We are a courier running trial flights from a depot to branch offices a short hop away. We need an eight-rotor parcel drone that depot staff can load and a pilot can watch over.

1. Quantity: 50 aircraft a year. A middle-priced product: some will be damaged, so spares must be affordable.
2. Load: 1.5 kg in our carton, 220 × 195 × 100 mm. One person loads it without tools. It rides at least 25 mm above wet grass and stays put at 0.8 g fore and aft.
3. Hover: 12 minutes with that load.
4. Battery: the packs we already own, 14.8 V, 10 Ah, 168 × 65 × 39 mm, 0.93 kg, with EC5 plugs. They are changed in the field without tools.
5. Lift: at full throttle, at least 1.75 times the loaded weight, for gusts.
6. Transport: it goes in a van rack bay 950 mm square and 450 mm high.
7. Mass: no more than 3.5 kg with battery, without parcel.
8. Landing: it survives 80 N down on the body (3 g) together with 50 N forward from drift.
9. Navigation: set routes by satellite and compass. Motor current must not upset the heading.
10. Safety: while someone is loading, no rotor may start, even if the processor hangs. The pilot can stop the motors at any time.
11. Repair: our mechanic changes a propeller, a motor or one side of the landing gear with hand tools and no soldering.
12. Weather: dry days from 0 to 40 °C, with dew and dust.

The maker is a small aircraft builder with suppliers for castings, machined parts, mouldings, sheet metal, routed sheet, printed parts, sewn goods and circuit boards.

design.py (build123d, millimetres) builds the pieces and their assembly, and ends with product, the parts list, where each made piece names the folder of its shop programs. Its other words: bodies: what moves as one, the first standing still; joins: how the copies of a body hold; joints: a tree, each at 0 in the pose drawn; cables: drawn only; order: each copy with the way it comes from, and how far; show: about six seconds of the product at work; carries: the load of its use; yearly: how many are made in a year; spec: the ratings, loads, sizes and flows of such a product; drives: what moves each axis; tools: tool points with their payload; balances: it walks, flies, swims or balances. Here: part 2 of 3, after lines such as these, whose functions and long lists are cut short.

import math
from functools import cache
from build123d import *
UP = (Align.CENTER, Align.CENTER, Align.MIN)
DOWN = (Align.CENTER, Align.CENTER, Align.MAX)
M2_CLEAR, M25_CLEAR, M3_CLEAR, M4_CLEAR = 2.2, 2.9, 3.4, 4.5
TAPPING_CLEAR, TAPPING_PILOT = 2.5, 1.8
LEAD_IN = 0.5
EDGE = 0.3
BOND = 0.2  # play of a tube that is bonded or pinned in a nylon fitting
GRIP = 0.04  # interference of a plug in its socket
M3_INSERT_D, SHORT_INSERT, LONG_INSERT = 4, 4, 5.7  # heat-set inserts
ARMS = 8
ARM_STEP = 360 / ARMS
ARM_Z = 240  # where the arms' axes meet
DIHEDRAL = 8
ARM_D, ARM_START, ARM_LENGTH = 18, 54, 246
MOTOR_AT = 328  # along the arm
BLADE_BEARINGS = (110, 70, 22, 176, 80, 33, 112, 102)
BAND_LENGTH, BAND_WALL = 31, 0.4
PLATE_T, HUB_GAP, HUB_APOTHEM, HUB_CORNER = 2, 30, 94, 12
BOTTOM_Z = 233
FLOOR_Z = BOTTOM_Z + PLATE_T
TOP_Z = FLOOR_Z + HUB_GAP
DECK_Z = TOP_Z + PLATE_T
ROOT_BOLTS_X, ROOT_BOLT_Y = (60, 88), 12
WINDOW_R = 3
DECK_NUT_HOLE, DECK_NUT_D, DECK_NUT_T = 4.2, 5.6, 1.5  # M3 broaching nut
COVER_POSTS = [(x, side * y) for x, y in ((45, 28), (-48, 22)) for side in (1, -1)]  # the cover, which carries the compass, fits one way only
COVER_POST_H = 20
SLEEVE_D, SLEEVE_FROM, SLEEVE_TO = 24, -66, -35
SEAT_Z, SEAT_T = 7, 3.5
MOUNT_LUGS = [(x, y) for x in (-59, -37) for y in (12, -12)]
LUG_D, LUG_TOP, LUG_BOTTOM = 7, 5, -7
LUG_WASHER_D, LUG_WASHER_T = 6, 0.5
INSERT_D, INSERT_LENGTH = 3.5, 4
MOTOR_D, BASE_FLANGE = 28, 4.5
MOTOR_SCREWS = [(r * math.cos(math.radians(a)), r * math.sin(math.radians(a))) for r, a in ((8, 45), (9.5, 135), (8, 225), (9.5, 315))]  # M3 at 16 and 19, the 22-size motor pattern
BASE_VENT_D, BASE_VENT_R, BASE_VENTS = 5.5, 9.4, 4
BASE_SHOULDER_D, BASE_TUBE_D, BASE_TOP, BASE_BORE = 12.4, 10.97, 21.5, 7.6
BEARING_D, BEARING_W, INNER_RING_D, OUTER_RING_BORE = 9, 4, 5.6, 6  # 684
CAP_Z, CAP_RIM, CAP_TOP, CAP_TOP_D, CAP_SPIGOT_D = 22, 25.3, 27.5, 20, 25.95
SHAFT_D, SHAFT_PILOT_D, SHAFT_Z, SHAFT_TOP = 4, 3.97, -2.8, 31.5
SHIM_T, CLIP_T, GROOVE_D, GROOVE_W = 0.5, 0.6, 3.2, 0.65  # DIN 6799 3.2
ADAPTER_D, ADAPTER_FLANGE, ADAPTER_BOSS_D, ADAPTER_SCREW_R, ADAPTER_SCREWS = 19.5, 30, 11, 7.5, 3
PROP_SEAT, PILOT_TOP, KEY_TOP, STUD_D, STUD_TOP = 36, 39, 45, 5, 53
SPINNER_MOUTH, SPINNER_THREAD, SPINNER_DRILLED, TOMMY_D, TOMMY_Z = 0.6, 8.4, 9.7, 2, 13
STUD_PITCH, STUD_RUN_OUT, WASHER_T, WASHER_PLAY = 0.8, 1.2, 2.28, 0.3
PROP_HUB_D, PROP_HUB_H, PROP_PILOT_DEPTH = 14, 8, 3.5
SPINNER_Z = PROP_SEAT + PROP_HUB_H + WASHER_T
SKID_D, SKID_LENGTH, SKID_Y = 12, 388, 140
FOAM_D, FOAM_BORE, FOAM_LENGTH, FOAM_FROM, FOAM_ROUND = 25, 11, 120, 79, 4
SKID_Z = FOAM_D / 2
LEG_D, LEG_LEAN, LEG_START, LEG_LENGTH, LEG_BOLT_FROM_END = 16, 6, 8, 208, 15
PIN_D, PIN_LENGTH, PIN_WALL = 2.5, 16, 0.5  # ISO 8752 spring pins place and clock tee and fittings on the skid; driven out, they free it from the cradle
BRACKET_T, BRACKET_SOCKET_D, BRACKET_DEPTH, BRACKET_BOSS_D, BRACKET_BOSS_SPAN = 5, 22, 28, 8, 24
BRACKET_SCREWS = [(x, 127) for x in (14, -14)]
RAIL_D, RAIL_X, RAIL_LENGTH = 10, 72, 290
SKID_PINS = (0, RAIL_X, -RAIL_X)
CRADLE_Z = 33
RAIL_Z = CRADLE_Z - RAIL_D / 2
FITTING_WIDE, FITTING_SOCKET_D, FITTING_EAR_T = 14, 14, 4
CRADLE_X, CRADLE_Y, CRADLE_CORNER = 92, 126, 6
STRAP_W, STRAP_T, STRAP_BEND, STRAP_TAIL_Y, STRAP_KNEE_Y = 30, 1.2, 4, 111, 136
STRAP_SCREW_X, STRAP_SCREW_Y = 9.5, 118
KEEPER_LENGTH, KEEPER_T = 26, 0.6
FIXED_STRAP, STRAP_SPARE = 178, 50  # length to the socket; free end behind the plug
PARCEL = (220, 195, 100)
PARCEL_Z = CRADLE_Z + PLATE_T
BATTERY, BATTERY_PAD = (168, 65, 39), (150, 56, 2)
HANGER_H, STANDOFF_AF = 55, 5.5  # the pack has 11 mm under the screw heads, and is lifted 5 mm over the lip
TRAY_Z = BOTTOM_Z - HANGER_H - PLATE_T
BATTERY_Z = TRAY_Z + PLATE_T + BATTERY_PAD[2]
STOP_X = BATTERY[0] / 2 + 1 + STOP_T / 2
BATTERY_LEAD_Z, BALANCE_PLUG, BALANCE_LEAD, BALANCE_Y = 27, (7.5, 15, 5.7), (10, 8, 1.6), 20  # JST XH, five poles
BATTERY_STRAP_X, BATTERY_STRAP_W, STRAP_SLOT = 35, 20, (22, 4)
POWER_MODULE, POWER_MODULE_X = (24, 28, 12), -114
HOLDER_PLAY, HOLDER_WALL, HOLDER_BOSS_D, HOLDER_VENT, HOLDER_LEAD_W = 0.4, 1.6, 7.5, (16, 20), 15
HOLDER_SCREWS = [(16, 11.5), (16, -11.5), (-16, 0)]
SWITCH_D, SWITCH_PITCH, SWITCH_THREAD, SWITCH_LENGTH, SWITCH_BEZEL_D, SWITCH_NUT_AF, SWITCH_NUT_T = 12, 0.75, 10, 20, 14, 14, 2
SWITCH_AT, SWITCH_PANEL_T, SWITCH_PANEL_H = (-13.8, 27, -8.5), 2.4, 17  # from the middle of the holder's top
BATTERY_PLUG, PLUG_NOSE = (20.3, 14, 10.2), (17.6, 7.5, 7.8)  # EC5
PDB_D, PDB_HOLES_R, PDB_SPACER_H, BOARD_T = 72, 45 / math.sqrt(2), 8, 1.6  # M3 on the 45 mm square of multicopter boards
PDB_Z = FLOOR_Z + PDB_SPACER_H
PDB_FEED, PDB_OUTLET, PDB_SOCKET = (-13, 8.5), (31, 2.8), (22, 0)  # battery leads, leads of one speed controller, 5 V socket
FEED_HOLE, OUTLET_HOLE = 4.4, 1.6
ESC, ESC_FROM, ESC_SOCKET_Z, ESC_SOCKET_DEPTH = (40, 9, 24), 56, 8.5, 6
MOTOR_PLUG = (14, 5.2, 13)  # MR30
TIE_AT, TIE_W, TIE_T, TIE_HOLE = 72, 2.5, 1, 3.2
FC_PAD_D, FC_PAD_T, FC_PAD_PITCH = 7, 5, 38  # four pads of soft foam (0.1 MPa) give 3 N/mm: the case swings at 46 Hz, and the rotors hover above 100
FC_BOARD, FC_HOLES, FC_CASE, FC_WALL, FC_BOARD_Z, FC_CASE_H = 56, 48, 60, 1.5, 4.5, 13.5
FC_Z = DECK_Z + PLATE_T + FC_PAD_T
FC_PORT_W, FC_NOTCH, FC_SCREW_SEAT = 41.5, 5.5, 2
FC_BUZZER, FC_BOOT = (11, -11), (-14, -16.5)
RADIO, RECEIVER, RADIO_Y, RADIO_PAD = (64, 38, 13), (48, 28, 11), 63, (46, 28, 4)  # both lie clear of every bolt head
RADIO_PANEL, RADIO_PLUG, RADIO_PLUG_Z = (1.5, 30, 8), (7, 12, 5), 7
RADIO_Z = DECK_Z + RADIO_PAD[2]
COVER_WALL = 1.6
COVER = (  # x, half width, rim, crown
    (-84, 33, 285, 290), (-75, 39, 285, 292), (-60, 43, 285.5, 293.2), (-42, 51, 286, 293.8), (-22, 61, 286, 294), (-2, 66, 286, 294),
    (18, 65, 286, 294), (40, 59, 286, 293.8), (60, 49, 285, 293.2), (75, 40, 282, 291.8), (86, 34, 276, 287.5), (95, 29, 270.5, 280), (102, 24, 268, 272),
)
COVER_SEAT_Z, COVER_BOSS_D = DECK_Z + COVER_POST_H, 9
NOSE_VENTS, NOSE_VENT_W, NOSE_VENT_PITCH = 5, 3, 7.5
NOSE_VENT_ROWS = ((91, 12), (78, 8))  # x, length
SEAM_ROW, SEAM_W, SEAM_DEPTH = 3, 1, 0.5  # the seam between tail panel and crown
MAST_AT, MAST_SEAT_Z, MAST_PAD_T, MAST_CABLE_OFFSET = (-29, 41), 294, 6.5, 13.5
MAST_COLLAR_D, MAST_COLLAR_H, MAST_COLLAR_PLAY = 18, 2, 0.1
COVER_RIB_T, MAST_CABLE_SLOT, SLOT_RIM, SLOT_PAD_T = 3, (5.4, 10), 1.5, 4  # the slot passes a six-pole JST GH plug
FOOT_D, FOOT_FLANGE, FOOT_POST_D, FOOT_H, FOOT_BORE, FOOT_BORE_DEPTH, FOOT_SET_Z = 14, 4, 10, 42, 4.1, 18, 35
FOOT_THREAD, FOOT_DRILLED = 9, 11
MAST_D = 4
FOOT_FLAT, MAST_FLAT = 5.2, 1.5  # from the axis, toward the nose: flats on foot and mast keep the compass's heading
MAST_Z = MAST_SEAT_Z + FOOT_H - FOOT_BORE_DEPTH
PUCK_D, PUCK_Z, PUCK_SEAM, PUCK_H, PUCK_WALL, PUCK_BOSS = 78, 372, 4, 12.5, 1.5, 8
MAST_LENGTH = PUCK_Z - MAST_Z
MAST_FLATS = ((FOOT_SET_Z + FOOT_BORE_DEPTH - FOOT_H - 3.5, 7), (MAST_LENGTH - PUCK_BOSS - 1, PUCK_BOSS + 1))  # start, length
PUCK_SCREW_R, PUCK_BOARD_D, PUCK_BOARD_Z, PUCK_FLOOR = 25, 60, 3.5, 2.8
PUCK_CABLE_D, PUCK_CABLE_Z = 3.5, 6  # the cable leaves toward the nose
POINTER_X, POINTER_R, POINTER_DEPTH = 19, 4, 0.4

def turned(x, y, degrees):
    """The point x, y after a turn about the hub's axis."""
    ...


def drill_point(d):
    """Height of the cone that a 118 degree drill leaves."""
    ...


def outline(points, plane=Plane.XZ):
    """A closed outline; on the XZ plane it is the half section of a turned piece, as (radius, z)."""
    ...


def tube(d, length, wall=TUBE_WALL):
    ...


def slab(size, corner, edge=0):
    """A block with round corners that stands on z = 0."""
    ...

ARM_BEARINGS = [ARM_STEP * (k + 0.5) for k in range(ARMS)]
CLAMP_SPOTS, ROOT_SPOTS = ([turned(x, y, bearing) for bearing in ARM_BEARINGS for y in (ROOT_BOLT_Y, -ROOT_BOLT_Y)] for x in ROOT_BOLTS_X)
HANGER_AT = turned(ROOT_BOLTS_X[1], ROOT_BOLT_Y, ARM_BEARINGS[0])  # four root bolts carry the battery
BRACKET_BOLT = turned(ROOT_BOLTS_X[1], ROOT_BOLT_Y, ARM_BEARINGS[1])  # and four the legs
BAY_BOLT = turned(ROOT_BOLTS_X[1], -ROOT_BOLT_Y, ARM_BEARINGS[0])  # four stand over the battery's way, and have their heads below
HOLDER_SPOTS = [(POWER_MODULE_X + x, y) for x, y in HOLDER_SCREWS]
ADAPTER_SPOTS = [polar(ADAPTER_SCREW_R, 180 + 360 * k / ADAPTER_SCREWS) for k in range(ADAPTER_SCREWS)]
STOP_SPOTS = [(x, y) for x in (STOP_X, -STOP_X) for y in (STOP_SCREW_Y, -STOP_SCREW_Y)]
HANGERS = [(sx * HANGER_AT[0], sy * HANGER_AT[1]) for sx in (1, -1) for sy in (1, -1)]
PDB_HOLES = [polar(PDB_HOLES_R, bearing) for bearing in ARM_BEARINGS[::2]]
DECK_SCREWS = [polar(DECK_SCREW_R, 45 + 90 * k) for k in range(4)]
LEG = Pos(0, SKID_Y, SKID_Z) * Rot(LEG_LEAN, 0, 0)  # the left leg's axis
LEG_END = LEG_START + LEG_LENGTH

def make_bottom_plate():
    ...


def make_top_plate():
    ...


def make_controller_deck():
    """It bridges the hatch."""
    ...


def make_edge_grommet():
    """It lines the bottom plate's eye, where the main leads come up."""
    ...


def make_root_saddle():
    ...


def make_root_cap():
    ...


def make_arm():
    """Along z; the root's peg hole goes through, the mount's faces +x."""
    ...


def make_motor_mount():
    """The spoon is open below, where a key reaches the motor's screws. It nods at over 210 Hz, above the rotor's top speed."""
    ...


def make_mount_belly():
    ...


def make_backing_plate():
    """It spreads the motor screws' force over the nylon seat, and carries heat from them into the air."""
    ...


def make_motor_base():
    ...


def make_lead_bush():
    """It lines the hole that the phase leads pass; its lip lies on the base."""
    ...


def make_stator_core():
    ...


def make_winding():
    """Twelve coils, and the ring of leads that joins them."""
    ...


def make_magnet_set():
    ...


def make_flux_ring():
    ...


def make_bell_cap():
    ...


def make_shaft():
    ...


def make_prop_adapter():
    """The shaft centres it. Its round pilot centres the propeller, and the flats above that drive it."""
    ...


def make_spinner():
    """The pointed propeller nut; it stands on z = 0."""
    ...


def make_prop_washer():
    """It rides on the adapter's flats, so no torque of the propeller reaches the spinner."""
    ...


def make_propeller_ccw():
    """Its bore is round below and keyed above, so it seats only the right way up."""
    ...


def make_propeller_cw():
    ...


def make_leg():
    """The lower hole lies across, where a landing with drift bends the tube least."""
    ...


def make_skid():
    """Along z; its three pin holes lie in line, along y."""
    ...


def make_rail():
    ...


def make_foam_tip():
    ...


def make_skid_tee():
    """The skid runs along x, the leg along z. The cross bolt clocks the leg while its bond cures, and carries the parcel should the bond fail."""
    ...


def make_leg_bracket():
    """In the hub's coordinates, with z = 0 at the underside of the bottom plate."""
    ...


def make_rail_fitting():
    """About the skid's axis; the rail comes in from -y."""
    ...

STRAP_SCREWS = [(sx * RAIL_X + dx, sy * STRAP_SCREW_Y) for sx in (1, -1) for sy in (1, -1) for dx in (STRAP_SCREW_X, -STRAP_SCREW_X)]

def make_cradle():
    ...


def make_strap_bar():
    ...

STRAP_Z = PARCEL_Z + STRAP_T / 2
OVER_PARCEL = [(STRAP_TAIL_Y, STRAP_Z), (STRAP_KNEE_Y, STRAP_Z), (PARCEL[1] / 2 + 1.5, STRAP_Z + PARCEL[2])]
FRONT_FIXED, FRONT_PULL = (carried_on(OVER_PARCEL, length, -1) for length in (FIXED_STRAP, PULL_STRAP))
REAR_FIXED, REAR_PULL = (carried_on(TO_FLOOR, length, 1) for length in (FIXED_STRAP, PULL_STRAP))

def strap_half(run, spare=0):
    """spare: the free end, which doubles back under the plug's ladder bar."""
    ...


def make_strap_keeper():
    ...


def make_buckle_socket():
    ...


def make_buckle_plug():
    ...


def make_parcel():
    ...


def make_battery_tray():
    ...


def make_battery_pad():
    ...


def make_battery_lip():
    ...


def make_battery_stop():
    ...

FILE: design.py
def make_battery():
    """The charger's balance lead, with its plug, leaves the rear end."""
    behind = (Align.MAX, Align.CENTER, Align.CENTER)
    with BuildPart() as battery:
        Box(*BATTERY, align=UP)
        fillet(battery.edges(), 3)
        with Locations((-BATTERY[0] / 2, BALANCE_Y, BATTERY_LEAD_Z)):
            Box(*BALANCE_LEAD, align=behind)
            with Locations((-BALANCE_LEAD[0], 0, 0)):
                Box(*BALANCE_PLUG, align=behind)
    return battery.part


def loop(wide, high, thickness, breadth, corner):
    """A band about x, drawn tight round something that stands on z = 0."""
    with BuildPart() as band:
        with BuildSketch(Plane.YZ):
            with Locations((0, high / 2)):
                RectangleRounded(wide + 2 * thickness, high + 2 * thickness, corner + thickness)
                RectangleRounded(wide, high, corner, mode=Mode.SUBTRACT)
        extrude(amount=breadth / 2, both=True)
    return band.part


def make_battery_strap():
    return loop(BATTERY[1], BATTERY_Z + BATTERY[2] - TRAY_Z, STRAP_T, BATTERY_STRAP_W, 0.8)


def make_cable_tie():
    with BuildPart() as tie:
        add(loop(ESC[1], PLATE_T + ESC[2], TIE_T, TIE_W, 0.2))
        with Locations((0, 0, PLATE_T + ESC[2] + TIE_T / 2)):
            Box(4.5, 4.5, 3, align=UP)
    return tie.part


def keyed_section(play):
    """Across an MR30 plug, on the YZ plane."""
    with BuildSketch(Plane.YZ) as section:
        Rectangle(MOTOR_PLUG[1] + play, MOTOR_PLUG[2] + play)
        chamfer(section.vertices().group_by(Axis.Y)[-1], 1.5)
    return section.sketch


def make_speed_controller():
    """It stands on edge; its inner end is at x = 0."""
    with BuildPart() as esc:
        Box(*ESC, align=(Align.MIN, Align.CENTER, Align.MIN))
        fillet(esc.edges().filter_by(Axis.X), 1.5)
        extrude(Pos(0, 0, ESC_SOCKET_Z) * keyed_section(-GRIP), amount=ESC_SOCKET_DEPTH, mode=Mode.SUBTRACT)
    return esc.part


def make_motor_plug():
    with BuildPart() as plug:
        extrude(keyed_section(0), amount=-MOTOR_PLUG[0])
        chamfer(plug.faces().sort_by(Axis.X)[-1].edges(), LEAD_IN)
    return plug.part


def battery_plug_section(play):
    """Across the nose of an EC5 plug, on the XZ plane."""
    with BuildSketch(Plane.XZ) as section:
        Rectangle(PLUG_NOSE[0] + play, PLUG_NOSE[2] + play)
        chamfer(section.vertices().group_by(Axis.X)[0], 2)
    return section.sketch


def make_power_module():
    with BuildPart() as module:
        Box(*POWER_MODULE)
        fillet(module.edges().filter_by(Axis.Y), 1)
        extrude(Pos(0, 8 - POWER_MODULE[1] / 2, 0) * battery_plug_section(-GRIP), amount=8, mode=Mode.SUBTRACT)
    return module.part


def make_module_holder():
    """It hangs under the tail, z = 0 at the plate: walls all round take the plug's push and pull, and its ear carries the arming switch."""
    long, wide, high = POWER_MODULE[0] + HOLDER_PLAY, POWER_MODULE[1] + HOLDER_PLAY, POWER_MODULE[2]
    switch_x, switch_y, switch_z = SWITCH_AT
    with BuildPart() as holder:
        with BuildSketch():
            RectangleRounded(long + 2 * HOLDER_WALL, wide + 2 * HOLDER_WALL, HOLDER_WALL)
            with Locations(*HOLDER_SCREWS):
                Circle(HOLDER_BOSS_D / 2)
        extrude(amount=-high - HOLDER_WALL)
        with BuildSketch(Plane.YZ.offset(switch_x)):
            with Locations((switch_y, switch_z)):
                Circle(SWITCH_PANEL_H / 2)
            with Locations((wide / 2 - 2, 0)):
                Rectangle(switch_y - wide / 2 + 2, high + HOLDER_WALL, align=(Align.MIN, Align.MAX))
            with Locations((switch_y, switch_z)):
                Circle(SWITCH_D / 2 + 0.15, mode=Mode.SUBTRACT)
        extrude(amount=SWITCH_PANEL_T)
        Box(long, wide, high, align=DOWN, mode=Mode.SUBTRACT)
        with BuildSketch():  # windows for the plug and the leads
            Rectangle(BATTERY_PLUG[0] + 0.8, wide, align=(Align.CENTER, Align.MAX))
            Rectangle(long, HOLDER_LEAD_W, align=(Align.MIN, Align.CENTER))
        extrude(amount=-high, mode=Mode.SUBTRACT)
        with BuildSketch():
            RectangleRounded(*HOLDER_VENT, WINDOW_R)
        extrude(amount=-high - HOLDER_WALL, mode=Mode.SUBTRACT)
        with Locations(*HOLDER_SCREWS):
            Cylinder(M3_INSERT_D / 2, LONG_INSERT, align=DOWN, mode=Mode.SUBTRACT)
            Hole(M3_CLEAR / 2)
    return holder.part


def make_arming_switch():
    """Its bezel bears on z = 0; a lit ring goes round the button."""
    bezel, body = SWITCH_BEZEL_D / 2, SWITCH_D / 2
    with BuildPart() as switch:
        revolve(outline([(0, -SWITCH_LENGTH), (body - 1, -SWITCH_LENGTH), (body - 1, -SWITCH_THREAD), (body, -SWITCH_THREAD), (body, 0), (bezel, 0), (bezel, 0.8), (bezel - 0.7, 1.5),
                         (body - 1, 1.5), (body - 1, 1), (body - 2, 1), (body - 2, 3), (0, 3)]), Axis.Z)
    return switch.part


def make_switch_nut():
    with BuildPart() as nut:
        with BuildSketch():
            RegularPolygon(SWITCH_NUT_AF / 2, 6, major_radius=False)
            Circle(SWITCH_D / 2, mode=Mode.SUBTRACT)
        extrude(amount=-SWITCH_NUT_T)
    return nut.part


def make_battery_plug():
    """Its shoulder is at y = 0."""
    with BuildPart() as plug:
        extrude(battery_plug_section(0), amount=-PLUG_NOSE[1])
        Box(*BATTERY_PLUG, align=(Align.CENTER, Align.MAX, Align.CENTER))
        with Locations((0, -BATTERY_PLUG[1] / 2, 0)), GridLocations(BATTERY_PLUG[0], 3, 2, 3):
            Cylinder(0.8, POWER_MODULE[2], mode=Mode.SUBTRACT)
    return plug.part


def make_power_board():
    with BuildPart() as board:
        Cylinder(PDB_D / 2, BOARD_T, align=UP)
        with Locations(*PDB_HOLES):
            Hole(3.2 / 2)
        with Locations(PDB_FEED, (PDB_FEED[0], -PDB_FEED[1])):
            Hole(FEED_HOLE / 2)
        with PolarLocations(PDB_OUTLET[0], ARMS), Locations((0, PDB_OUTLET[1]), (0, -PDB_OUTLET[1])):
            Hole(OUTLET_HOLE / 2)
    return board.part


# Flight electronics


def make_controller_board():
    with BuildPart() as board:
        add(slab((FC_BOARD, FC_BOARD, BOARD_T), 2.5))
        with GridLocations(FC_HOLES, FC_HOLES, 2, 2):
            Hole(TAPPING_CLEAR / 2)
    return board.part


def make_controller_tray():
    inside = FC_CASE - 2 * FC_WALL
    with BuildPart() as tray:
        add(slab((FC_CASE, FC_CASE, FC_BOARD_Z + BOARD_T), 4))
        with Locations((0, 0, FC_WALL)):
            add(slab((inside, inside, FC_CASE_H), 2.5), mode=Mode.SUBTRACT)
        with GridLocations(FC_HOLES, FC_HOLES, 2, 2):
            Cylinder(3.4, FC_BOARD_Z, align=UP)
            Cylinder(2.3, FC_SCREW_SEAT, align=UP, mode=Mode.SUBTRACT)
            Hole(TAPPING_CLEAR / 2)
    return tray.part


def make_controller_lid():
    """It stands on z = 0, the upper face of the board. A notch over each port leaves the plugs' latches free for a finger."""
    inside, height = FC_CASE - 2 * FC_WALL, FC_CASE_H - FC_BOARD_Z - BOARD_T
    with BuildPart() as lid:
        add(slab((FC_CASE, FC_CASE, height), 4, 1))
        add(slab((inside, inside, height - FC_WALL), 2.5), mode=Mode.SUBTRACT)
        with PolarLocations(FC_CASE / 2, 4):
            Box(2 * FC_NOTCH, FC_PORT_W, height, align=UP, mode=Mode.SUBTRACT)
        with GridLocations(FC_HOLES, FC_HOLES, 2, 2):
            Cylinder(2.7, height - 1, align=UP)
            Cylinder(TAPPING_PILOT / 2, height - 1.2, align=UP, mode=Mode.SUBTRACT)
        with Locations(FC_BUZZER, FC_BOOT):
            Hole(3 / 2)
    return lid.part


def make_controller_pad():
    with BuildPart() as pad:
        Cylinder(FC_PAD_D / 2, FC_PAD_T, align=UP)
    return pad.part


def make_radio_pad():
    bolt_x, bolt_y = turned(ROOT_BOLTS_X[0], ROOT_BOLT_Y, ARM_BEARINGS[1])
    with BuildPart() as pad:
        add(slab(RADIO_PAD, 4))
        with Locations((bolt_x, bolt_y - RADIO_Y), (-bolt_x, bolt_y - RADIO_Y)):
            Hole(6 / 2)
    return pad.part


def aerial(d, points, tangents):
    with BuildPart() as wire:
        with BuildLine() as run:
            Spline(*points, tangents=tangents)
        with BuildSketch(Plane(run.line @ 0, z_dir=run.line % 0)):
            Circle(d / 2)
        sweep()
    return wire.part


def make_radio():
    """Each end has a sunk panel with a plug; the wire aerial hangs down over the edge of the hub."""
    end = RADIO[0] / 2
    with BuildPart() as radio:
        add(slab(RADIO, 3, 2))
        with Locations((0, 0, RADIO_PLUG_Z - 1)), PolarLocations(end, 2):
            Box(*RADIO_PANEL, align=(Align.MAX, Align.CENTER, Align.CENTER), mode=Mode.SUBTRACT)
        with Locations((0, 0, RADIO_PLUG_Z)), PolarLocations(end, 2):
            Box(*RADIO_PLUG)
        add(aerial(2.2, [(end - 3, -11, 7), (end + 20, -15, 3), (end + 28, -22, -16), (end + 21, -28, -48)], ((1, 0, 0), (-0.2, -0.1, -1))))
    return radio.part


def make_receiver():
    """Two wire aerials splay down past the edge of the hub, clear of the laminate."""
    end = RECEIVER[0] / 2
    with BuildPart() as receiver:
        add(slab(RECEIVER, 2, 1))
        for side in (1, -1):
            add(aerial(1.2, [(side * (end - 1), 6, 6), (side * (end + 24), 12, 4), (side * (end + 42), 20, -12), (side * (end + 58), 30, -40)], ((side, 0, 0), (side * 0.5, 0.3, -1))))
    return receiver.part


# Cover, mast and puck


def cover_body(rows, skirt=0):
    """A flat crown with round shoulders, lofted along x; skirt carries it on below the rim."""
    with BuildPart() as body:
        for x, half, rim, crown in rows:
            with BuildSketch(Plane.YZ.offset(x)):
                with BuildLine():
                    Bezier((half, rim), (half, crown), (0.85 * half, crown), (0, crown))
                    Bezier((0, crown), (-0.85 * half, crown), (-half, crown), (-half, rim))
                    if skirt:
                        Polyline((-half, rim), (-half, rim - skirt), (half, rim - skirt), (half, rim))
                    else:
                        Line((-half, rim), (half, rim))
                make_face()
        loft()
    return body.part


def cover_room():
    """The rows of the cover's inside, a wall in from its outside."""
    rows = []
    for k, (x, half, rim, crown) in enumerate(COVER):
        before, after = COVER[max(k - 1, 0)], COVER[min(k + 1, len(COVER) - 1)]
        across, down = (COVER_WALL * math.hypot(1, (after[i] - before[i]) / (after[0] - before[0])) for i in (1, 3))
        inward = COVER_WALL * ((k == 0) - (k == len(COVER) - 1))
        rows.append((x + inward, half - across, rim - 0.5, crown - down))
    return rows


MAST_CABLE_AT = (MAST_AT[0] - MAST_CABLE_OFFSET, MAST_AT[1])


def flatted(d, flat):
    """A circle with one flat toward the nose."""
    with BuildSketch() as section:
        Circle(d / 2)
        split(bisect_by=Plane.YZ.offset(flat), keep=Keep.BOTTOM)
    return section.sketch


def make_cover():
    """In the hub's coordinates."""
    seam_x, half, rim, crown = COVER[SEAM_ROW]
    seam_outside, seam_floor = ([(seam_x + way * (SEAM_W / 2 + past), half + out, rim, crown + out) for way in (-1, 1)] for out, past in ((1, 0), (-SEAM_DEPTH, 1)))
    front_left, _, rear_left, rear_right = COVER_POSTS
    past_controller = (FC_CASE / 2 + 4, MAST_AT[1] - 4)
    with BuildPart() as room:
        add(cover_body(cover_room(), skirt=4))
        with BuildSketch(Plane.XY.offset(MAST_SEAT_Z - MAST_PAD_T)):  # ribs carry the mast's moment to three posts
            for start, end in ((MAST_AT, rear_left), (MAST_AT, rear_right), (MAST_AT, past_controller), (past_controller, front_left)):
                add(SlotCenterPoint((Vector(start) + Vector(end)) / 2, end, COVER_RIB_T, mode=Mode.PRIVATE))
        extrude(amount=10, mode=Mode.SUBTRACT)
    with BuildPart() as cover:
        add(cover_body(COVER))
        add(room.part, mode=Mode.SUBTRACT)
        add(cover_body(seam_outside, skirt=1) - cover_body(seam_floor, skirt=2), mode=Mode.SUBTRACT)
        with Locations(*[(x, y, COVER_SEAT_Z) for x, y in COVER_POSTS]):
            Cylinder(COVER_BOSS_D / 2, 5.4, align=UP)
        with Locations(*[(x, y, COVER_SEAT_Z + 3) for x, y in COVER_POSTS]):
            Cylinder(3.1, 10, align=UP, mode=Mode.SUBTRACT)
            Cylinder(M3_CLEAR / 2, 3, align=DOWN, mode=Mode.SUBTRACT)
        with Locations((*MAST_AT, MAST_SEAT_Z)):
            Cylinder(FOOT_D / 2 + 0.5, MAST_PAD_T, align=DOWN)
            with Locations((0, 0, MAST_COLLAR_H)):  # the collar takes the foot one way only
                Cone(MAST_COLLAR_D / 2 + 0.6, MAST_COLLAR_D / 2 - 0.6, 2 * MAST_COLLAR_H + 0.4, align=DOWN)
            Cylinder(M4_CLEAR / 2, MAST_PAD_T, align=DOWN, mode=Mode.SUBTRACT)
        extrude(Pos(*MAST_AT, MAST_SEAT_Z) * flatted(FOOT_D + 2 * MAST_COLLAR_PLAY, FOOT_FLAT + MAST_COLLAR_PLAY), amount=MAST_COLLAR_H, mode=Mode.SUBTRACT)
        with BuildSketch(Plane.XY.offset(MAST_SEAT_Z)):
            with Locations(MAST_CABLE_AT):
                RectangleRounded(*[size + 2 * SLOT_RIM for size in MAST_CABLE_SLOT], 1.2 + SLOT_RIM)
        extrude(amount=-SLOT_PAD_T)
        with BuildSketch(Plane.XY.offset(MAST_SEAT_Z + 1)):
            with Locations(MAST_CABLE_AT):
                RectangleRounded(*MAST_CABLE_SLOT, 1.2)
            for x, length in NOSE_VENT_ROWS:
                with Locations((x, 0)), GridLocations(0, NOSE_VENT_PITCH, 1, NOSE_VENTS):
                    SlotOverall(length, NOSE_VENT_W)
        extrude(amount=DECK_Z - MAST_SEAT_Z, mode=Mode.SUBTRACT)
    return cover.part


def make_mast_grommet():
    """It closes the cover's slot round the puck's cable; its lip lies on z = 0."""
    with BuildPart() as grommet:
        for grown, amount in ((GRIP, -SLOT_PAD_T), (SLOT_RIM, 0.8)):
            with BuildSketch():
                RectangleRounded(*[size + grown for size in MAST_CABLE_SLOT], 1.2)
            extrude(amount=amount)
        Hole(PUCK_CABLE_D / 2)
    return grommet.part


def make_mast_foot():
    flange, post, bore, floor = FOOT_D / 2, FOOT_POST_D / 2, FOOT_BORE / 2, FOOT_H - FOOT_BORE_DEPTH
    with BuildPart() as foot:
        revolve(outline([
            (4 / 2 + EDGE, 0), (flange, 0), (flange, FOOT_FLANGE - 2), (post, FOOT_FLANGE), (post, FOOT_H - 1), (post - 1, FOOT_H), (bore + EDGE, FOOT_H), (bore, FOOT_H - EDGE), (bore, floor),
            (0, floor - drill_point(FOOT_BORE)), (0, FOOT_DRILLED + drill_point(3.3)), (3.3 / 2, FOOT_DRILLED), (3.3 / 2, FOOT_THREAD), (4 / 2, FOOT_THREAD), (4 / 2, EDGE)]), Axis.Z)
        with BuildSketch(Plane.YZ):
            with Locations((0, FOOT_SET_Z)):
                Circle(3 / 2)
        extrude(amount=flange, mode=Mode.SUBTRACT)
        split(bisect_by=Plane.YZ.offset(FOOT_FLAT), keep=Keep.BOTTOM)
    return foot.part


def make_mast():
    """Its two flats lie in one plane: the lower takes the set screw, the upper the puck."""
    with BuildPart() as mast:
        Cylinder(MAST_D / 2, MAST_LENGTH, align=UP)
        for start, length in MAST_FLATS:
            with Locations((MAST_FLAT, 0, start)):
                Box(MAST_D, MAST_D, length, align=(Align.MIN, Align.CENTER, Align.MIN), mode=Mode.SUBTRACT)
    return mast.part


def make_puck_base():
    outside, inside = PUCK_D / 2, PUCK_D / 2 - PUCK_WALL
    with BuildPart() as base:
        with BuildSketch(Plane.XZ) as section:
            Polygon((0, 0), (outside, 0), (outside, PUCK_SEAM), (inside - 0.2, PUCK_SEAM), (inside - 0.2, PUCK_SEAM + 1), (inside - 1.4, PUCK_SEAM + 1), (inside - 1.4, PUCK_WALL),
                    (PUCK_SCREW_R - 4, PUCK_WALL), (MAST_D + 2, PUCK_FLOOR), (0, PUCK_FLOOR), align=None)
            fillet(section.vertices().group_by(Axis.X)[-1].sort_by(Axis.Y)[0], 3)
        revolve(axis=Axis.Z)
        Cone(MAST_D, MAST_D + 2, PUCK_BOSS, align=DOWN)
        extrude(flatted(MAST_D + BOND, MAST_FLAT + BOND / 4), amount=-PUCK_BOSS, mode=Mode.SUBTRACT)
        with Locations((0, 0, -PUCK_BOSS)):
            Cone(MAST_D / 2 + LEAD_IN, MAST_FLAT - 0.2, 1.2, align=UP, mode=Mode.SUBTRACT)
        with PolarLocations(PUCK_SCREW_R, 3, 60):
            Cylinder(2.7, PUCK_BOARD_Z, align=UP)
            Hole(TAPPING_CLEAR / 2)
        with Locations((outside - 2, 0, PUCK_CABLE_Z)):
            Cylinder(PUCK_CABLE_D / 2 + 0.1, 8, rotation=(0, 90, 0), mode=Mode.SUBTRACT)
    return base.part


def make_puck_lid():
    outside, board_top = PUCK_D / 2, PUCK_BOARD_Z + BOARD_T
    with BuildPart() as lid:
        with BuildSketch(Plane.XZ):
            for inset, mode in ((0, Mode.ADD), (PUCK_WALL, Mode.SUBTRACT)):
                with BuildLine():
                    Polyline((outside - inset, PUCK_SEAM + 1.5), (outside - inset, PUCK_SEAM), (0, PUCK_SEAM), (0, PUCK_H - inset), (outside - 12, PUCK_H - inset))
                    EllipticalCenterArc((outside - 12, PUCK_SEAM + 1.5), 12 - inset, PUCK_H - PUCK_SEAM - 1.5 - inset, start_angle=0, arc_size=90)
                make_face(mode=mode)
        revolve(axis=Axis.Z)
        with Locations((0, 0, board_top)), PolarLocations(PUCK_SCREW_R, 3, 60):
            Cylinder(2.7, PUCK_H - board_top - 1, align=UP)
            Cylinder(TAPPING_PILOT / 2, PUCK_H - board_top - PUCK_WALL, align=UP, mode=Mode.SUBTRACT)
        with BuildSketch(Plane.YZ.offset(outside - 5)):
            with Locations((0, PUCK_CABLE_Z - 2)):
                SlotCenterToCenter(4, PUCK_CABLE_D + 0.2, rotation=90)
        extrude(amount=6, mode=Mode.SUBTRACT)
        with BuildSketch(Plane.XY.offset(PUCK_H)):  # it points to the nose
            with Locations((POINTER_X, 0)):
                RegularPolygon(POINTER_R, 3)
        extrude(amount=-POINTER_DEPTH, mode=Mode.SUBTRACT)
    return lid.part


def make_satellite_module():
    """A round board with its patch aerial."""
    with BuildPart() as module:
        Cylinder(PUCK_BOARD_D / 2, BOARD_T, align=UP)
        add(slab((25, 25, BOARD_T + 4), 2))
        with Locations((PUCK_BOARD_D / 2 - 4, 0)):
            Box(5, 10, BOARD_T + 3.5, align=UP)
        with PolarLocations(PUCK_SCREW_R, 3, 60):
            Hole(TAPPING_CLEAR / 2)
    return module.part


# Standard parts


def cap_screw(d, length, head_d, key):
    with BuildPart() as screw:
        revolve(outline([(0, -length), (0.38 * d, -length), (d / 2, 0.12 * d - length), (d / 2, 0), (head_d / 2, 0), (head_d / 2, 0.9 * d), (head_d / 2 - 0.08 * d, d), (0, d)]), Axis.Z)
        with BuildSketch(Plane.XY.offset(d)):
            RegularPolygon(key / 2, 6, major_radius=False)
        extrude(amount=-0.55 * d, mode=Mode.SUBTRACT)
    return screw.part


def button_screw(d, length):
    head, high, key = 0.95 * d, 0.55 * d, {3: 2, 4: 2.5}[d]
    with BuildPart() as screw:
        with BuildSketch(Plane.XZ):
            with BuildLine():
                Polyline((0.42 * d, high), (0, high), (0, -length), (0.38 * d, -length), (d / 2, 0.12 * d - length), (d / 2, 0), (head, 0), (head, 0.08 * d))
                RadiusArc((head, 0.08 * d), (0.42 * d, high), -d)
            make_face()
        revolve(axis=Axis.Z)
        with BuildSketch(Plane.XY.offset(high)):
            RegularPolygon(key / 2, 6, major_radius=False)
        extrude(amount=-0.35 * d, mode=Mode.SUBTRACT)
    return screw.part


def make_tapping_screw():
    with BuildPart() as screw:
        revolve(outline([(0, -9.5), (0.2, -9.5), (1.1, -7.7), (1.1, 0), (2.1, 0), (2.1, 1), (1.4, 1.8), (0, 1.8)]), Axis.Z)
        with Locations((0, 0, 1.8)), PolarLocations(0, 2, 0, 180):
            Box(2.2, 0.5, 1, align=DOWN, mode=Mode.SUBTRACT)
    return screw.part


def set_screw(length):
    with BuildPart() as screw:
        revolve(outline([(0, -length), (1.15, -length), (1.5, 0.35 - length), (1.5, 0), (0, 0)]), Axis.Z)
        with BuildSketch():
            RegularPolygon(1.5 / 2, 6, major_radius=False)
        extrude(amount=-1.2, mode=Mode.SUBTRACT)
    return screw.part


def standoff(height):
    with BuildPart() as part:
        with BuildSketch():
            RegularPolygon(STANDOFF_AF / 2, 6, major_radius=False)
            Circle(3 / 2, mode=Mode.SUBTRACT)
        extrude(amount=height)
    return part.part


def make_lock_nut():
    with BuildPart() as nut:
        add(standoff(2.4))
        revolve(outline([(1.5, 2.4), (2.6, 2.4), (2.6, 3.5), (2.2, 4), (1.5, 4)]), Axis.Z)
    return nut.part


def ring(bore, outside, height):
    return tube(outside, height, (outside - bore) / 2)


def insert(d, outside, length):
    with BuildPart() as part:
        Cylinder(outside / 2, length, align=DOWN)
        Hole(d / 2)
    return part.part


def make_spring_pin():
    """As fitted, about its middle."""
    with BuildPart() as pin:
        with BuildSketch():
            Circle((PIN_D + GRIP) / 2)
            Circle(PIN_D / 2 - PIN_WALL, mode=Mode.SUBTRACT)
            Rectangle(PIN_D, 0.3, align=(Align.MIN, Align.CENTER), mode=Mode.SUBTRACT)
        extrude(amount=PIN_LENGTH / 2, both=True)
    return pin.part


def make_deck_nut():
    """Its knurled shank stands on z = 0, its body hangs below."""
    shank, body = DECK_NUT_HOLE / 2 + 0.03, DECK_NUT_D / 2
    with BuildPart() as nut:
        revolve(outline([(3 / 2, -DECK_NUT_T), (body, -DECK_NUT_T), (body, 0), (shank, 0), (shank, DECK_NUT_T), (3 / 2, DECK_NUT_T)]), Axis.Z)
    return nut.part


def make_outer_ring():
    with BuildPart() as race:
        add(ring(OUTER_RING_BORE, BEARING_D, BEARING_W))
        chamfer(race.edges().filter_by(GeomType.CIRCLE).group_by(SortBy.RADIUS)[-1], EDGE)
    return race.part


def make_clip():
    with BuildPart() as clip:
        with BuildSketch():
            Circle(7 / 2)
            Circle(GROOVE_D / 2, mode=Mode.SUBTRACT)
            Polygon((0, 1.35), (1, 1.35), (4, 2), (4, -2), (1, -1.35), (0, -1.35), align=None, mode=Mode.SUBTRACT)
        extrude(amount=CLIP_T)
    return clip.part


# Places

FLIP = Rot(180, 0, 0)
ALONG_X = Rot(0, 90, 0)
ROOTS = [Rot(0, 0, bearing) * Pos(0, 0, ARM_Z) for bearing in ARM_BEARINGS]
BOOMS = [root * Rot(0, -DIHEDRAL, 0) for root in ROOTS]
MOUNTS = [boom * Pos(MOTOR_AT, 0, 0) for boom in BOOMS]
STATORS = [mount * Pos(0, 0, SEAT_Z) for mount in MOUNTS]
ROTORS = [stator * Rot(0, 0, blade - bearing) for stator, blade, bearing in zip(STATORS, BLADE_BEARINGS, ARM_BEARINGS)]
BAYS = [Rot(0, 0, ARM_STEP * k) for k in range(ARMS)]  # between two arms
SIDES = [Rot(0, 0, 0), Rot(0, 0, 180)]  # left, right
CORNERS = [side * Pos(x, 0, 0) for side in SIDES for x in (RAIL_X, -RAIL_X)]
PUCK = Pos(*MAST_AT, PUCK_Z)
HOLDER = Pos(POWER_MODULE_X, 0, BOTTOM_Z)
SWITCH = HOLDER * Pos(*SWITCH_AT) * Rot(0, -90, 0)
BEARING_ZS = (0, BASE_TOP - BEARING_W)
ON_HANGER, ON_BRACKET, OVER_BAY = ([n for n, (x, y) in enumerate(ROOT_SPOTS) if math.dist((abs(x), abs(y)), spot) < 1] for spot in (HANGER_AT, BRACKET_BOLT, BAY_BOLT))
LEG_BOLTS = [side * LEG * Pos(0, 0, z) * Rot(0, 0, turn) for z, turn in ((LEG_END - LEG_BOLT_FROM_END, 0), (LEG_START + LEG_BOLT_FROM_END, 90)) for side in SIDES]
STRAP_LEAN = math.degrees(math.atan2(PARCEL[2], OVER_PARCEL[-1][0] - STRAP_KNEE_Y))
FRONT_KEEPER = Pos(0, STRAP_KNEE_Y, STRAP_Z) * Rot(STRAP_LEAN, 0, 0) * Pos(0, 36, 0)
REAR_KEEPER = Pos(0, CRADLE_Y + 3 + KEEPER_LENGTH / 2, STRAP_Z + 1)

if __name__ == "__main__":
    saddle, root_cap, arm, mount, belly = make_root_saddle(), make_root_cap(), make_arm(), make_motor_mount(), make_mount_belly()
    base, core, winding, magnets, flux_ring = make_motor_base(), make_stator_core(), make_winding(), make_magnet_set(), make_flux_ring()
    bell_cap, shaft, adapter, spinner = make_bell_cap(), make_shaft(), make_prop_adapter(), make_spinner()
    bush, prop_cw, prop_ccw = make_lead_bush(), make_propeller_cw(), make_propeller_ccw()
    leg, skid, rail, foam, tee = make_leg(), make_skid(), make_rail(), make_foam_tip(), make_skid_tee()
    bracket, fitting, bar, keeper = make_leg_bracket(), make_rail_fitting(), make_strap_bar(), make_strap_keeper()
    socket, plug = make_buckle_socket(), make_buckle_plug()
    esc, motor_plug, tie, battery_strap, radio_pad = make_speed_controller(), make_motor_plug(), make_cable_tie(), make_battery_strap(), make_radio_pad()
    inner_ring, outer_ring, shim, clip = ring(SHAFT_D, INNER_RING_D, BEARING_W), make_outer_ring(), ring(SHAFT_D + 0.1, INNER_RING_D, SHIM_T), make_clip()
    washer, backing, band = make_prop_washer(), make_backing_plate(), ring(ARM_D + 0.04, ARM_D + 2 * BAND_WALL, BAND_LENGTH)
    lug_insert, short_insert, long_insert = insert(2.5, INSERT_D, INSERT_LENGTH), insert(3, M3_INSERT_D, SHORT_INSERT), insert(3, M3_INSERT_D, LONG_INSERT)
    m3x5, m3x6, m3x8, m3x12, clamp_bolt = (button_screw(3, length) for length in (5, 6, 8, 12, 35))
    m3x30, m3x40, m3x45 = (cap_screw(3, length, 5.5, 2.5) for length in (30, 40, 45))
    m2x6, m25x12, m4x12 = cap_screw(2, 6, 3.8, 1.5), cap_screw(2.5, 12, 4.5, 2), button_screw(4, 12)
    tapping, nut, deck_nut, pin, lug_washer = make_tapping_screw(), make_lock_nut(), make_deck_nut(), make_spring_pin(), ring(2.7, LUG_WASHER_D, LUG_WASHER_T)
    spacer, post, hanger, controller_pad = standoff(PDB_SPACER_H), standoff(COVER_POST_H), standoff(HANGER_H), make_controller_pad()

    assembly = Compound(children=[
        Pos(0, 0, BOTTOM_Z) * make_bottom_plate(),  # Bottom plate-1
        Pos(0, 0, TOP_Z) * make_top_plate(),  # Top plate-1
        *[root * saddle for root in ROOTS],  # Root saddle

        *[root * root_cap for root in ROOTS],  # Root cap
        *[Pos(*spot, TOP_Z) * long_insert for spot in CLAMP_SPOTS],  # Cap insert
        *[Pos(*spot, BOTTOM_Z) * FLIP * clamp_bolt for spot in CLAMP_SPOTS],  # Clamp bolt
        *[Pos(*spot, DECK_Z) * m3x40 for n, spot in enumerate(ROOT_SPOTS) if n not in ON_BRACKET + OVER_BAY],  # Root bolt
        *[Pos(*ROOT_SPOTS[n], BOTTOM_Z) * FLIP * m3x40 for n in OVER_BAY],  # Root bolt
        *[Pos(*ROOT_SPOTS[n], DECK_Z) * m3x45 for n in ON_BRACKET],  # Long root bolt
        *[Pos(*spot, BOTTOM_Z) * FLIP * nut for n, spot in enumerate(ROOT_SPOTS) if n not in ON_BRACKET + ON_HANGER + OVER_BAY],  # Root nut
        *[Pos(*ROOT_SPOTS[n], DECK_Z) * nut for n in OVER_BAY],  # Root nut
        *[boom * Pos(ARM_START, 0, 0) * ALONG_X * arm for boom in BOOMS],  # Arm
        *[MOUNTS[k] * Pos(SLEEVE_FROM - BAND_LENGTH, 0, 0) * ALONG_X * band for k in (0, -1)],  # Heading band
        *[place * mount for place in MOUNTS],  # Motor mount
        *[place * belly for place in MOUNTS],  # Mount belly
        *[place * Pos(x, y, LUG_BOTTOM) * FLIP * lug_insert for place in MOUNTS for x, y in MOUNT_LUGS],  # Mount insert
        *[place * Pos(x, y, LUG_TOP) * lug_washer for place in MOUNTS for x, y in MOUNT_LUGS],  # Mount washer
        *[place * Pos(x, y, LUG_TOP + LUG_WASHER_T) * m25x12 for place in MOUNTS for x, y in MOUNT_LUGS],  # Mount screw
        *[place * Pos(0, 0, -SEAT_T) * backing for place in STATORS],  # Backing plate
        *[place * Pos(x, y, -SEAT_T) * FLIP * m3x8 for place in STATORS for x, y in MOTOR_SCREWS],  # Motor screw
        *[place * base for place in STATORS],  # Motor base
        *[place * Pos(-BASE_VENT_R, 0, 0) * bush for place in STATORS],  # Lead bush
        *[place * core for place in STATORS],  # Stator core
        *[place * winding for place in STATORS],  # Stator winding
        *[place * Pos(0, 0, z) * outer_ring for place in STATORS for z in BEARING_ZS],  # Bearing outer ring
        *[place * Pos(0, 0, z) * inner_ring for place in ROTORS for z in BEARING_ZS],  # Bearing inner ring
        *[place * shaft for place in ROTORS],  # Motor shaft
        *[place * Pos(0, 0, z) * shim for place in ROTORS for z in (-SHIM_T, BASE_TOP)],  # Thrust washer
        *[place * Pos(0, 0, -SHIM_T - CLIP_T) * clip for place in ROTORS],  # Shaft clip
        *[place * bell_cap for place in ROTORS],  # Bell cap
        *[place * flux_ring for place in ROTORS],  # Flux ring
        *[place * magnets for place in ROTORS],  # Magnet set
        *[place * adapter for place in ROTORS],  # Prop adapter
        *[place * spot * Pos(0, 0, ADAPTER_FLANGE) * m2x6 for place in ROTORS for spot in PolarLocations(ADAPTER_SCREW_R, ADAPTER_SCREWS, 180)],  # Adapter screw
        *[place * Pos(0, 0, PROP_SEAT + PROP_HUB_H / 2) * prop_cw for place in ROTORS[::2]],  # Propeller CW
        *[place * Pos(0, 0, PROP_SEAT + PROP_HUB_H / 2) * prop_ccw for place in ROTORS[1::2]],  # Propeller CCW
        *[place * Pos(0, 0, PROP_SEAT + PROP_HUB_H) * washer for place in ROTORS],  # Prop washer
        *[place * Pos(0, 0, SPINNER_Z) * spinner for place in ROTORS],  # Spinner
        *[side * Pos(0, 0, BOTTOM_Z) * bracket for side in SIDES],  # Leg bracket
        *[side * Pos(x, y, FLOOR_Z) * m3x12 for side in SIDES for x, y in BRACKET_SCREWS],  # Bracket screw
        *[side * Pos(x, y, BOTTOM_Z - BRACKET_T) * FLIP * nut for side in SIDES for x, y in BRACKET_SCREWS],  # Bracket nut
        *[Pos(*ROOT_SPOTS[n], BOTTOM_Z - BRACKET_T) * FLIP * nut for n in ON_BRACKET],  # Bracket nut
        *[side * LEG * Pos(0, 0, LEG_START) * leg for side in SIDES],  # Leg
        *[place * Pos(BRACKET_BOSS_SPAN / 2, 0, 0) * ALONG_X * m3x30 for place in LEG_BOLTS],  # Leg bolt
        *[place * Pos(-BRACKET_BOSS_SPAN / 2, 0, 0) * ALONG_X * FLIP * nut for place in LEG_BOLTS],  # Leg nut
        *[side * LEG * tee for side in SIDES],  # Skid tee
        *[side * Pos(-SKID_LENGTH / 2, SKID_Y, SKID_Z) * ALONG_X * skid for side in SIDES],  # Skid
        *[side * Pos(x, SKID_Y, SKID_Z) * Rot(90, 0, 0) * pin for side in SIDES for x in SKID_PINS],  # Skid pin
        *[Pos(FOAM_FROM, y, SKID_Z) * ALONG_X * foam for y in (SKID_Y, -SKID_Y)],  # Front foam tip
        *[Pos(-FOAM_FROM - FOAM_LENGTH, y, SKID_Z) * ALONG_X * foam for y in (SKID_Y, -SKID_Y)],  # Rear foam tip
        *[corner * Pos(0, SKID_Y, SKID_Z) * fitting for corner in CORNERS],  # Rail fitting
        *[Pos(x, RAIL_LENGTH / 2, RAIL_Z) * Rot(90, 0, 0) * rail for x in (RAIL_X, -RAIL_X)],  # Rail
        Pos(0, 0, CRADLE_Z) * make_cradle(),  # Cradle-1
        *[corner * Pos(0, STRAP_SCREW_Y, PARCEL_Z + STRAP_T) * bar for corner in CORNERS],  # Strap bar
        *[Pos(x, y, CRADLE_Z - FITTING_EAR_T) * FLIP * m3x12 for x, y in STRAP_SCREWS],  # Strap screw
        Pos(RAIL_X, 0, 0) * strap_half(FRONT_PULL, STRAP_SPARE),  # Front pull strap-1
        Pos(RAIL_X, 0, 0) * SIDES[1] * strap_half(FRONT_FIXED),  # Front fixed strap-1
        Pos(-RAIL_X, 0, 0) * strap_half(REAR_PULL, STRAP_SPARE),  # Rear pull strap-1
        Pos(-RAIL_X, 0, 0) * SIDES[1] * strap_half(REAR_FIXED),  # Rear fixed strap-1
        *[Pos(x, 0, 0) * side * place * keeper for x, place in ((RAIL_X, FRONT_KEEPER), (-RAIL_X, REAR_KEEPER)) for side in SIDES],  # Strap keeper
        Pos(RAIL_X, -FRONT_FIXED[-1][0], PARCEL_Z + PARCEL[2]) * socket,  # Buckle socket-1
        Pos(-RAIL_X, -REAR_FIXED[-1][0], 0) * SIDES[1] * socket,  # Buckle socket-2
        Pos(RAIL_X, FRONT_PULL[-1][0], PARCEL_Z + PARCEL[2]) * SIDES[1] * plug,  # Buckle plug-1
        Pos(-RAIL_X, REAR_PULL[-1][0], 0) * plug,  # Buckle plug-2
        Pos(0, 0, PARCEL_Z) * make_parcel(),  # Parcel-1
        *[Pos(*spot, BOTTOM_Z - HANGER_H) * hanger for spot in HANGERS],  # Battery hanger
        Pos(0, 0, TRAY_Z) * make_battery_tray(),  # Battery tray-1
        *[Pos(*spot, TRAY_Z) * FLIP * m3x8 for spot in HANGERS],  # Tray screw
        Pos(0, 0, TRAY_Z + PLATE_T) * make_battery_pad(),  # Battery pad-1
        Pos(STOP_X, 0, TRAY_Z + PLATE_T) * make_battery_lip(),  # Battery lip-1
        Pos(-STOP_X, 0, TRAY_Z + PLATE_T) * make_battery_stop(),  # Battery stop-1
        *[Pos(*spot, TRAY_Z + PLATE_T) * FLIP * short_insert for spot in STOP_SPOTS],  # Stop insert
        *[Pos(*spot, TRAY_Z) * FLIP * m3x6 for spot in STOP_SPOTS],  # Stop screw
        Pos(0, 0, BATTERY_Z) * make_battery(),  # Battery-1
        *[Pos(x, 0, TRAY_Z) * battery_strap for x in (BATTERY_STRAP_X, -BATTERY_STRAP_X)],  # Battery strap
        Pos(POWER_MODULE_X, 0, BOTTOM_Z - POWER_MODULE[2] / 2) * make_power_module(),  # Power module-1
        Pos(POWER_MODULE_X, -POWER_MODULE[1] / 2, BOTTOM_Z - POWER_MODULE[2] / 2) * make_battery_plug(),  # Battery plug-1
        HOLDER * make_module_holder(),  # Module holder-1
        *[Pos(*spot, BOTTOM_Z) * long_insert for spot in HOLDER_SPOTS],  # Holder insert
        *[Pos(*spot, FLOOR_Z) * m3x8 for spot in HOLDER_SPOTS],  # Holder screw
        SWITCH * make_arming_switch(),  # Arming switch-1
        SWITCH * Pos(0, 0, -SWITCH_PANEL_T) * make_switch_nut(),  # Switch nut-1
        *[Pos(*spot, FLOOR_Z) * spacer for spot in PDB_HOLES],  # Board spacer
        *[Pos(*spot, BOTTOM_Z) * FLIP * m3x5 for spot in PDB_HOLES],  # Board screw
        *[Pos(*spot, PDB_Z + BOARD_T) * m3x5 for spot in PDB_HOLES],  # Board screw
        Pos(0, 0, PDB_Z) * make_power_board(),  # Power board-1
        *[bay * Pos(ESC_FROM, 0, FLOOR_Z) * esc for bay in BAYS],  # Speed controller
        *[bay * Pos(TIE_AT, 0, BOTTOM_Z) * tie for bay in BAYS],  # Cable tie
        *[bay * Pos(ESC_FROM + ESC_SOCKET_DEPTH, 0, FLOOR_Z + ESC_SOCKET_Z) * motor_plug for bay in BAYS],  # Motor plug
        Pos(0, 0, BOTTOM_Z) * make_edge_grommet(),  # Edge grommet-1
        *[Pos(*spot, TOP_Z) * deck_nut for spot in DECK_SCREWS],  # Deck nut
        Pos(0, 0, DECK_Z) * make_controller_deck(),  # Controller deck-1
        *[Pos(*spot, DECK_Z + PLATE_T) * m3x6 for spot in DECK_SCREWS],  # Deck screw
        *[Pos(0, 0, DECK_Z + PLATE_T) * spot * controller_pad for spot in GridLocations(FC_PAD_PITCH, FC_PAD_PITCH, 2, 2)],  # Controller pad
        Pos(0, 0, FC_Z) * make_controller_tray(),  # Controller tray-1
        Pos(0, 0, FC_Z + FC_BOARD_Z) * make_controller_board(),  # Controller board-1
        Pos(0, 0, FC_Z + FC_BOARD_Z + BOARD_T) * make_controller_lid(),  # Controller lid-1
        *[Pos(0, 0, FC_Z + FC_SCREW_SEAT) * spot * FLIP * tapping for spot in GridLocations(FC_HOLES, FC_HOLES, 2, 2)],  # Controller screw
        *[side * Pos(0, RADIO_Y, DECK_Z) * radio_pad for side in SIDES],  # Radio pad
        Pos(0, RADIO_Y, RADIO_Z) * make_receiver(),  # Receiver-1
        Pos(0, -RADIO_Y, RADIO_Z) * make_radio(),  # Telemetry radio-1
        *[Pos(*spot, DECK_Z) * post for spot in COVER_POSTS],  # Cover post
        *[Pos(*spot, TOP_Z) * FLIP * m3x8 for spot in COVER_POSTS],  # Post screw
        make_cover(),  # Cover-1
        *[Pos(*spot, COVER_SEAT_Z + 3) * m3x8 for spot in COVER_POSTS],  # Cover screw
        Pos(*MAST_CABLE_AT, MAST_SEAT_Z) * make_mast_grommet(),  # Mast grommet-1
        Pos(*MAST_AT, MAST_SEAT_Z) * make_mast_foot(),  # Mast foot-1
        Pos(*MAST_AT, MAST_SEAT_Z - MAST_PAD_T) * FLIP * m4x12,  # Mast screw-1
        Pos(*MAST_AT, MAST_Z) * make_mast(),  # Mast-1
        Pos(*MAST_AT, MAST_SEAT_Z) * Pos(MAST_FLAT + 3, 0, FOOT_SET_Z) * ALONG_X * set_screw(3),  # Mast set screw-1
        PUCK * make_puck_base(),  # Puck base-1
        PUCK * Pos(0, 0, PUCK_BOARD_Z) * make_satellite_module(),  # Satellite module-1
        PUCK * Pos(PUCK_D / 2 - 7, 0, PUCK_CABLE_Z) * ALONG_X * ring(PUCK_CABLE_D, PUCK_CABLE_D + 1.8, TIE_W),  # Cable stop-1
        PUCK * make_puck_lid(),  # Puck lid-1
        *[PUCK * spot * FLIP * tapping for spot in PolarLocations(PUCK_SCREW_R, 3, 60)],  # Puck screw
    ])


def copies(name, first, last=None):
    return [f"{name}-{n}" for n in range(first, (last or first) + 1)]


def of_arm(name, k, each=1):
    """The copies of a piece that belong to arm k."""
    return copies(name, each * k + 1, each * (k + 1))


def point(place, *spot):
    return list((place * Pos(*spot)).position)


def way(place, *direction):
    return list(((place * Pos(*direction)).position - place.position).normalized())


def put(names, direction=None, travel=30):
    step = {"put": [names] if isinstance(names, str) else names}
    return step | {"from": direction, "travel": travel} if direction else step


def threaded(names):
    return put(names) | {"in_place": "threaded"}


def made(folder, material, finish, **more):
    return {"folder": folder, "material": material, "finish": finish, **more}


def bought(name, material, finish, grams, **more):
    return {"bought": name, "material": material, "finish": finish, "grams": grams, **more}


def screw(name):
    return {"bought": name, "finish": "blackened steel"}


def thread(d, pitch, start, end, male=False):
    return {"male": male, "d": d, "pitch": pitch, "from": list(start), "to": list(end)}


def tapped_standoff(height, material, finish, grams):
    return bought(f"hexagon standoff M3 x {height}, female at both ends", material, finish, grams, threads=[thread(3, 0.5, (0, 0, 0), (0, 0, height))])


def propeller(k):
    return f"Propeller {'CCW' if k % 2 else 'CW'}-{k // 2 + 1}"


LAMINATE, CARBON, NYLON, ANODISED, GREY = "phenolic laminate", "#2c2d30 plastic", "#1b1b1d plastic", "black anodised", "#85888c anodised"
MOTOR = "brushless outrunner motor 2212, 920 rpm/V, 14.8 V, 10 A steady and 16 A for 30 s, with balanced rotor"
PROPELLER = "{} propeller 220 x 150, moulded in glass-filled nylon and balanced, with 8 mm pilot and 6 mm flats"
STRAPS = ["Front pull strap-1", "Front fixed strap-1", "Rear pull strap-1", "Rear fixed strap-1"]
PIECES = {
    "Bottom plate": made("bottom_plate", LAMINATE, CARBON),
    "Top plate": made("top_plate", LAMINATE, CARBON),
    "Root saddle": made("root_saddle", "PA12", NYLON),
    "Root cap": made("root_cap", "PA12", NYLON),
    "Arm": made("arm", LAMINATE, "#3a3a3c plastic"),
    "Motor mount": made("motor_mount", "PA12", NYLON),
    "Mount belly": made("mount_belly", "PA12", NYLON),
    "Backing plate": made("backing_plate", "aluminium 6061-T6", "aluminium"),
    "Prop adapter": made("prop_adapter", "aluminium 6061-T6", ANODISED, threads=[thread(STUD_D, STUD_PITCH, (0, 0, STUD_TOP), (0, 0, KEY_TOP + STUD_RUN_OUT), male=True)]),
    "Prop washer": made("prop_washer", "aluminium 6061-T6", ANODISED),
    "Spinner": made("spinner", "aluminium 6061-T6", ANODISED, threads=[thread(STUD_D, STUD_PITCH, (0, 0, 0), (0, 0, SPINNER_THREAD))]),
    "Leg bracket": made("leg_bracket", "PA12", NYLON),
    "Leg": made("leg", LAMINATE, CARBON),
    "Skid tee": made("skid_tee", "PA12", NYLON),
    "Skid": made("skid", LAMINATE, CARBON),
    "Front foam tip": made("foam_tip", "foam", "#f0e560 plastic"),
    "Rear foam tip": made("foam_tip", "foam", "#1d1c1f plastic"),
    "Rail fitting": made("rail_fitting", "PA12", NYLON),
    "Rail": made("rail", LAMINATE, CARBON),
    "Cradle": made("cradle", LAMINATE, CARBON),
    "Strap bar": made("strap_bar", "aluminium 6061-T6", ANODISED),
    "Battery tray": made("battery_tray", LAMINATE, CARBON),
    "Battery pad": made("battery_pad", "foam", "black rubber"),
    "Battery lip": made("battery_lip", "PA12", NYLON),
    "Battery stop": made("battery_stop", "PA12", NYLON),
    "Module holder": made("module_holder", "PA12", NYLON),
    "Power board": made("power_board", "FR4", "#1f4fa0 plastic"),
    "Controller deck": made("controller_deck", LAMINATE, CARBON),
    "Controller pad": made("controller_pad", "foam", "black rubber"),
    "Controller tray": made("controller_tray", "PA12", NYLON),
    "Controller board": made("controller_board", "FR4", "#1d6b3a plastic"),
    "Controller lid": made("controller_lid", "PA12", NYLON),
    "Radio pad": made("radio_pad", "foam", "black rubber"),
    "Cover": made("cover", "PA12", "#3c4348 paint"),
    "Mast foot": made("mast_foot", "aluminium 6061-T6", GREY),
    "Mast": made("mast", LAMINATE, CARBON),
    "Puck base": made("puck_base", "PA12", "white plastic"),
    "Puck lid": made("puck_lid", "PA12", "white plastic"),
    "Motor base": bought(MOTOR, "aluminium", GREY, 7.4, threads=[thread(3, 0.5, (x, y, 0), (x, y, BASE_FLANGE)) for x, y in MOTOR_SCREWS]),
    "Lead bush": bought(MOTOR, "silicone", "black rubber", 0.05),
    "Stator core": bought(MOTOR, "electrical steel M270-35A", "steel", 13),
    "Stator winding": bought(MOTOR, "copper", "copper", 8),
    "Bearing outer ring": bought(MOTOR, "bearing steel 100Cr6", "steel", 1.1),
    "Bearing inner ring": bought(MOTOR, "bearing steel 100Cr6", "steel", 0.4),
    "Motor shaft": bought(MOTOR, "stainless steel 420", "stainless steel", 3.3),
    "Thrust washer": bought(MOTOR, "brass C260", "brass", 0.05),
    "Shaft clip": bought(MOTOR, "spring steel", "blackened steel", 0.1),
    "Bell cap": bought(MOTOR, "aluminium", ANODISED, 5.9, threads=[thread(2, 0.4, (x, y, CAP_TOP), (x, y, CAP_Z)) for x, y in ADAPTER_SPOTS]),
    "Flux ring": bought(MOTOR, "mild steel S235", "blackened steel", 12.6),
    "Magnet set": bought(MOTOR, "neodymium", "nickel", 9),
    "Propeller CW": bought(PROPELLER.format("clockwise"), "PA6-GF30", "white plastic", 10),
    "Propeller CCW": bought(PROPELLER.format("anticlockwise"), "PA6-GF30", "white plastic", 10),
    "Heading band": bought("adhesive-lined heat-shrink sleeve 20 mm", "polyolefin", "#f0e560 plastic", 0.7),
    **{f"{end} fixed strap": bought("polyester webbing 30 mm, cut to length, with a sewn loop", "fabric", "#202024 plastic", 6) for end in ("Front", "Rear")},
    **{f"{end} pull strap": bought("polyester webbing 30 mm, cut to length", "fabric", "#202024 plastic", 8) for end in ("Front", "Rear")},
    "Strap keeper": bought("elastic keeper for 30 mm webbing", "fabric", "#ece23c plastic", 0.5),
    "Buckle socket": bought("socket half of a 30 mm side-release buckle", "acetal (POM)", "#2a2c2c plastic", 6),
    "Buckle plug": bought("plug half of a 30 mm side-release buckle, with ladder lock", "acetal (POM)", "#2a2c2c plastic", 4),
    "Parcel": bought("parcel in a carton", "card", "#a8906c paint", 1000, prop=True),
    "Battery": bought("lithium-polymer flight battery pack 4S 14.8 V 10 Ah 25C, with balance lead", "plastic", "#23232b plastic", 930),
    "Battery strap": bought("hook-and-loop strap 20 x 300", "fabric", "black plastic", 4),
    "Battery plug": bought("EC5 battery plug, keyed, 2 poles, 120 A steady, 150 A for a minute", "PA6", "#a81f2c plastic", 9),
    "Power module": bought("power module with Hall current sensor, 30 V 150 A, with EC5 socket", "plastic", "black plastic", 18),
    "Arming switch": bought("latching push button 12 mm with lit ring, 5 V 15 mA, IP65", "aluminium", "#b4232a plastic", 5, threads=[thread(SWITCH_D, SWITCH_PITCH, (0, 0, 0), (0, 0, -SWITCH_THREAD), male=True)]),
    "Switch nut": bought("panel nut M12 x 0.75", "brass C360", "nickel", 1, threads=[thread(SWITCH_D, SWITCH_PITCH, (0, 0, 0), (0, 0, -SWITCH_NUT_T))]),
    "Speed controller": bought("brushless motor speed controller (ESC) 30 A, 16.8 V, with MR30 socket", "plastic", "black plastic", 20),
    "Motor plug": bought("MR30 plug, 3 poles, 30 A", "PA6", "#e0b020 plastic", 1.5),
    "Cable tie": bought("cable tie 2.5 x 140", "PA6", "black plastic", 0.3),
    "Cable stop": bought("cable tie 2.5 x 100, drawn tight on the jacket as its strain relief", "PA6", "black plastic", 0.1),
    "Receiver": bought("radio control receiver 2.4 GHz with two wire aerials, 5 V 0.3 W", "plastic", "black plastic", 12),
    "Telemetry radio": bought("telemetry radio 915 MHz with wire aerial, 5 V 0.5 W", "aluminium", "#d6d7da paint", 32),
    "Satellite module": bought("GNSS receiver and compass module, 5 V 0.25 W", "FR4", "#1d6b3a plastic", 19),
    "Battery hanger": tapped_standoff(HANGER_H, "aluminium", ANODISED, 2.9),
    "Cover post": tapped_standoff(COVER_POST_H, "aluminium", ANODISED, 1),
    "Board spacer": tapped_standoff(PDB_SPACER_H, "aluminium", ANODISED, 0.4),
    "Edge grommet": bought("rubber edge grommet for a 52 mm hole in 2 mm sheet", "EPDM rubber", "black rubber", 1),
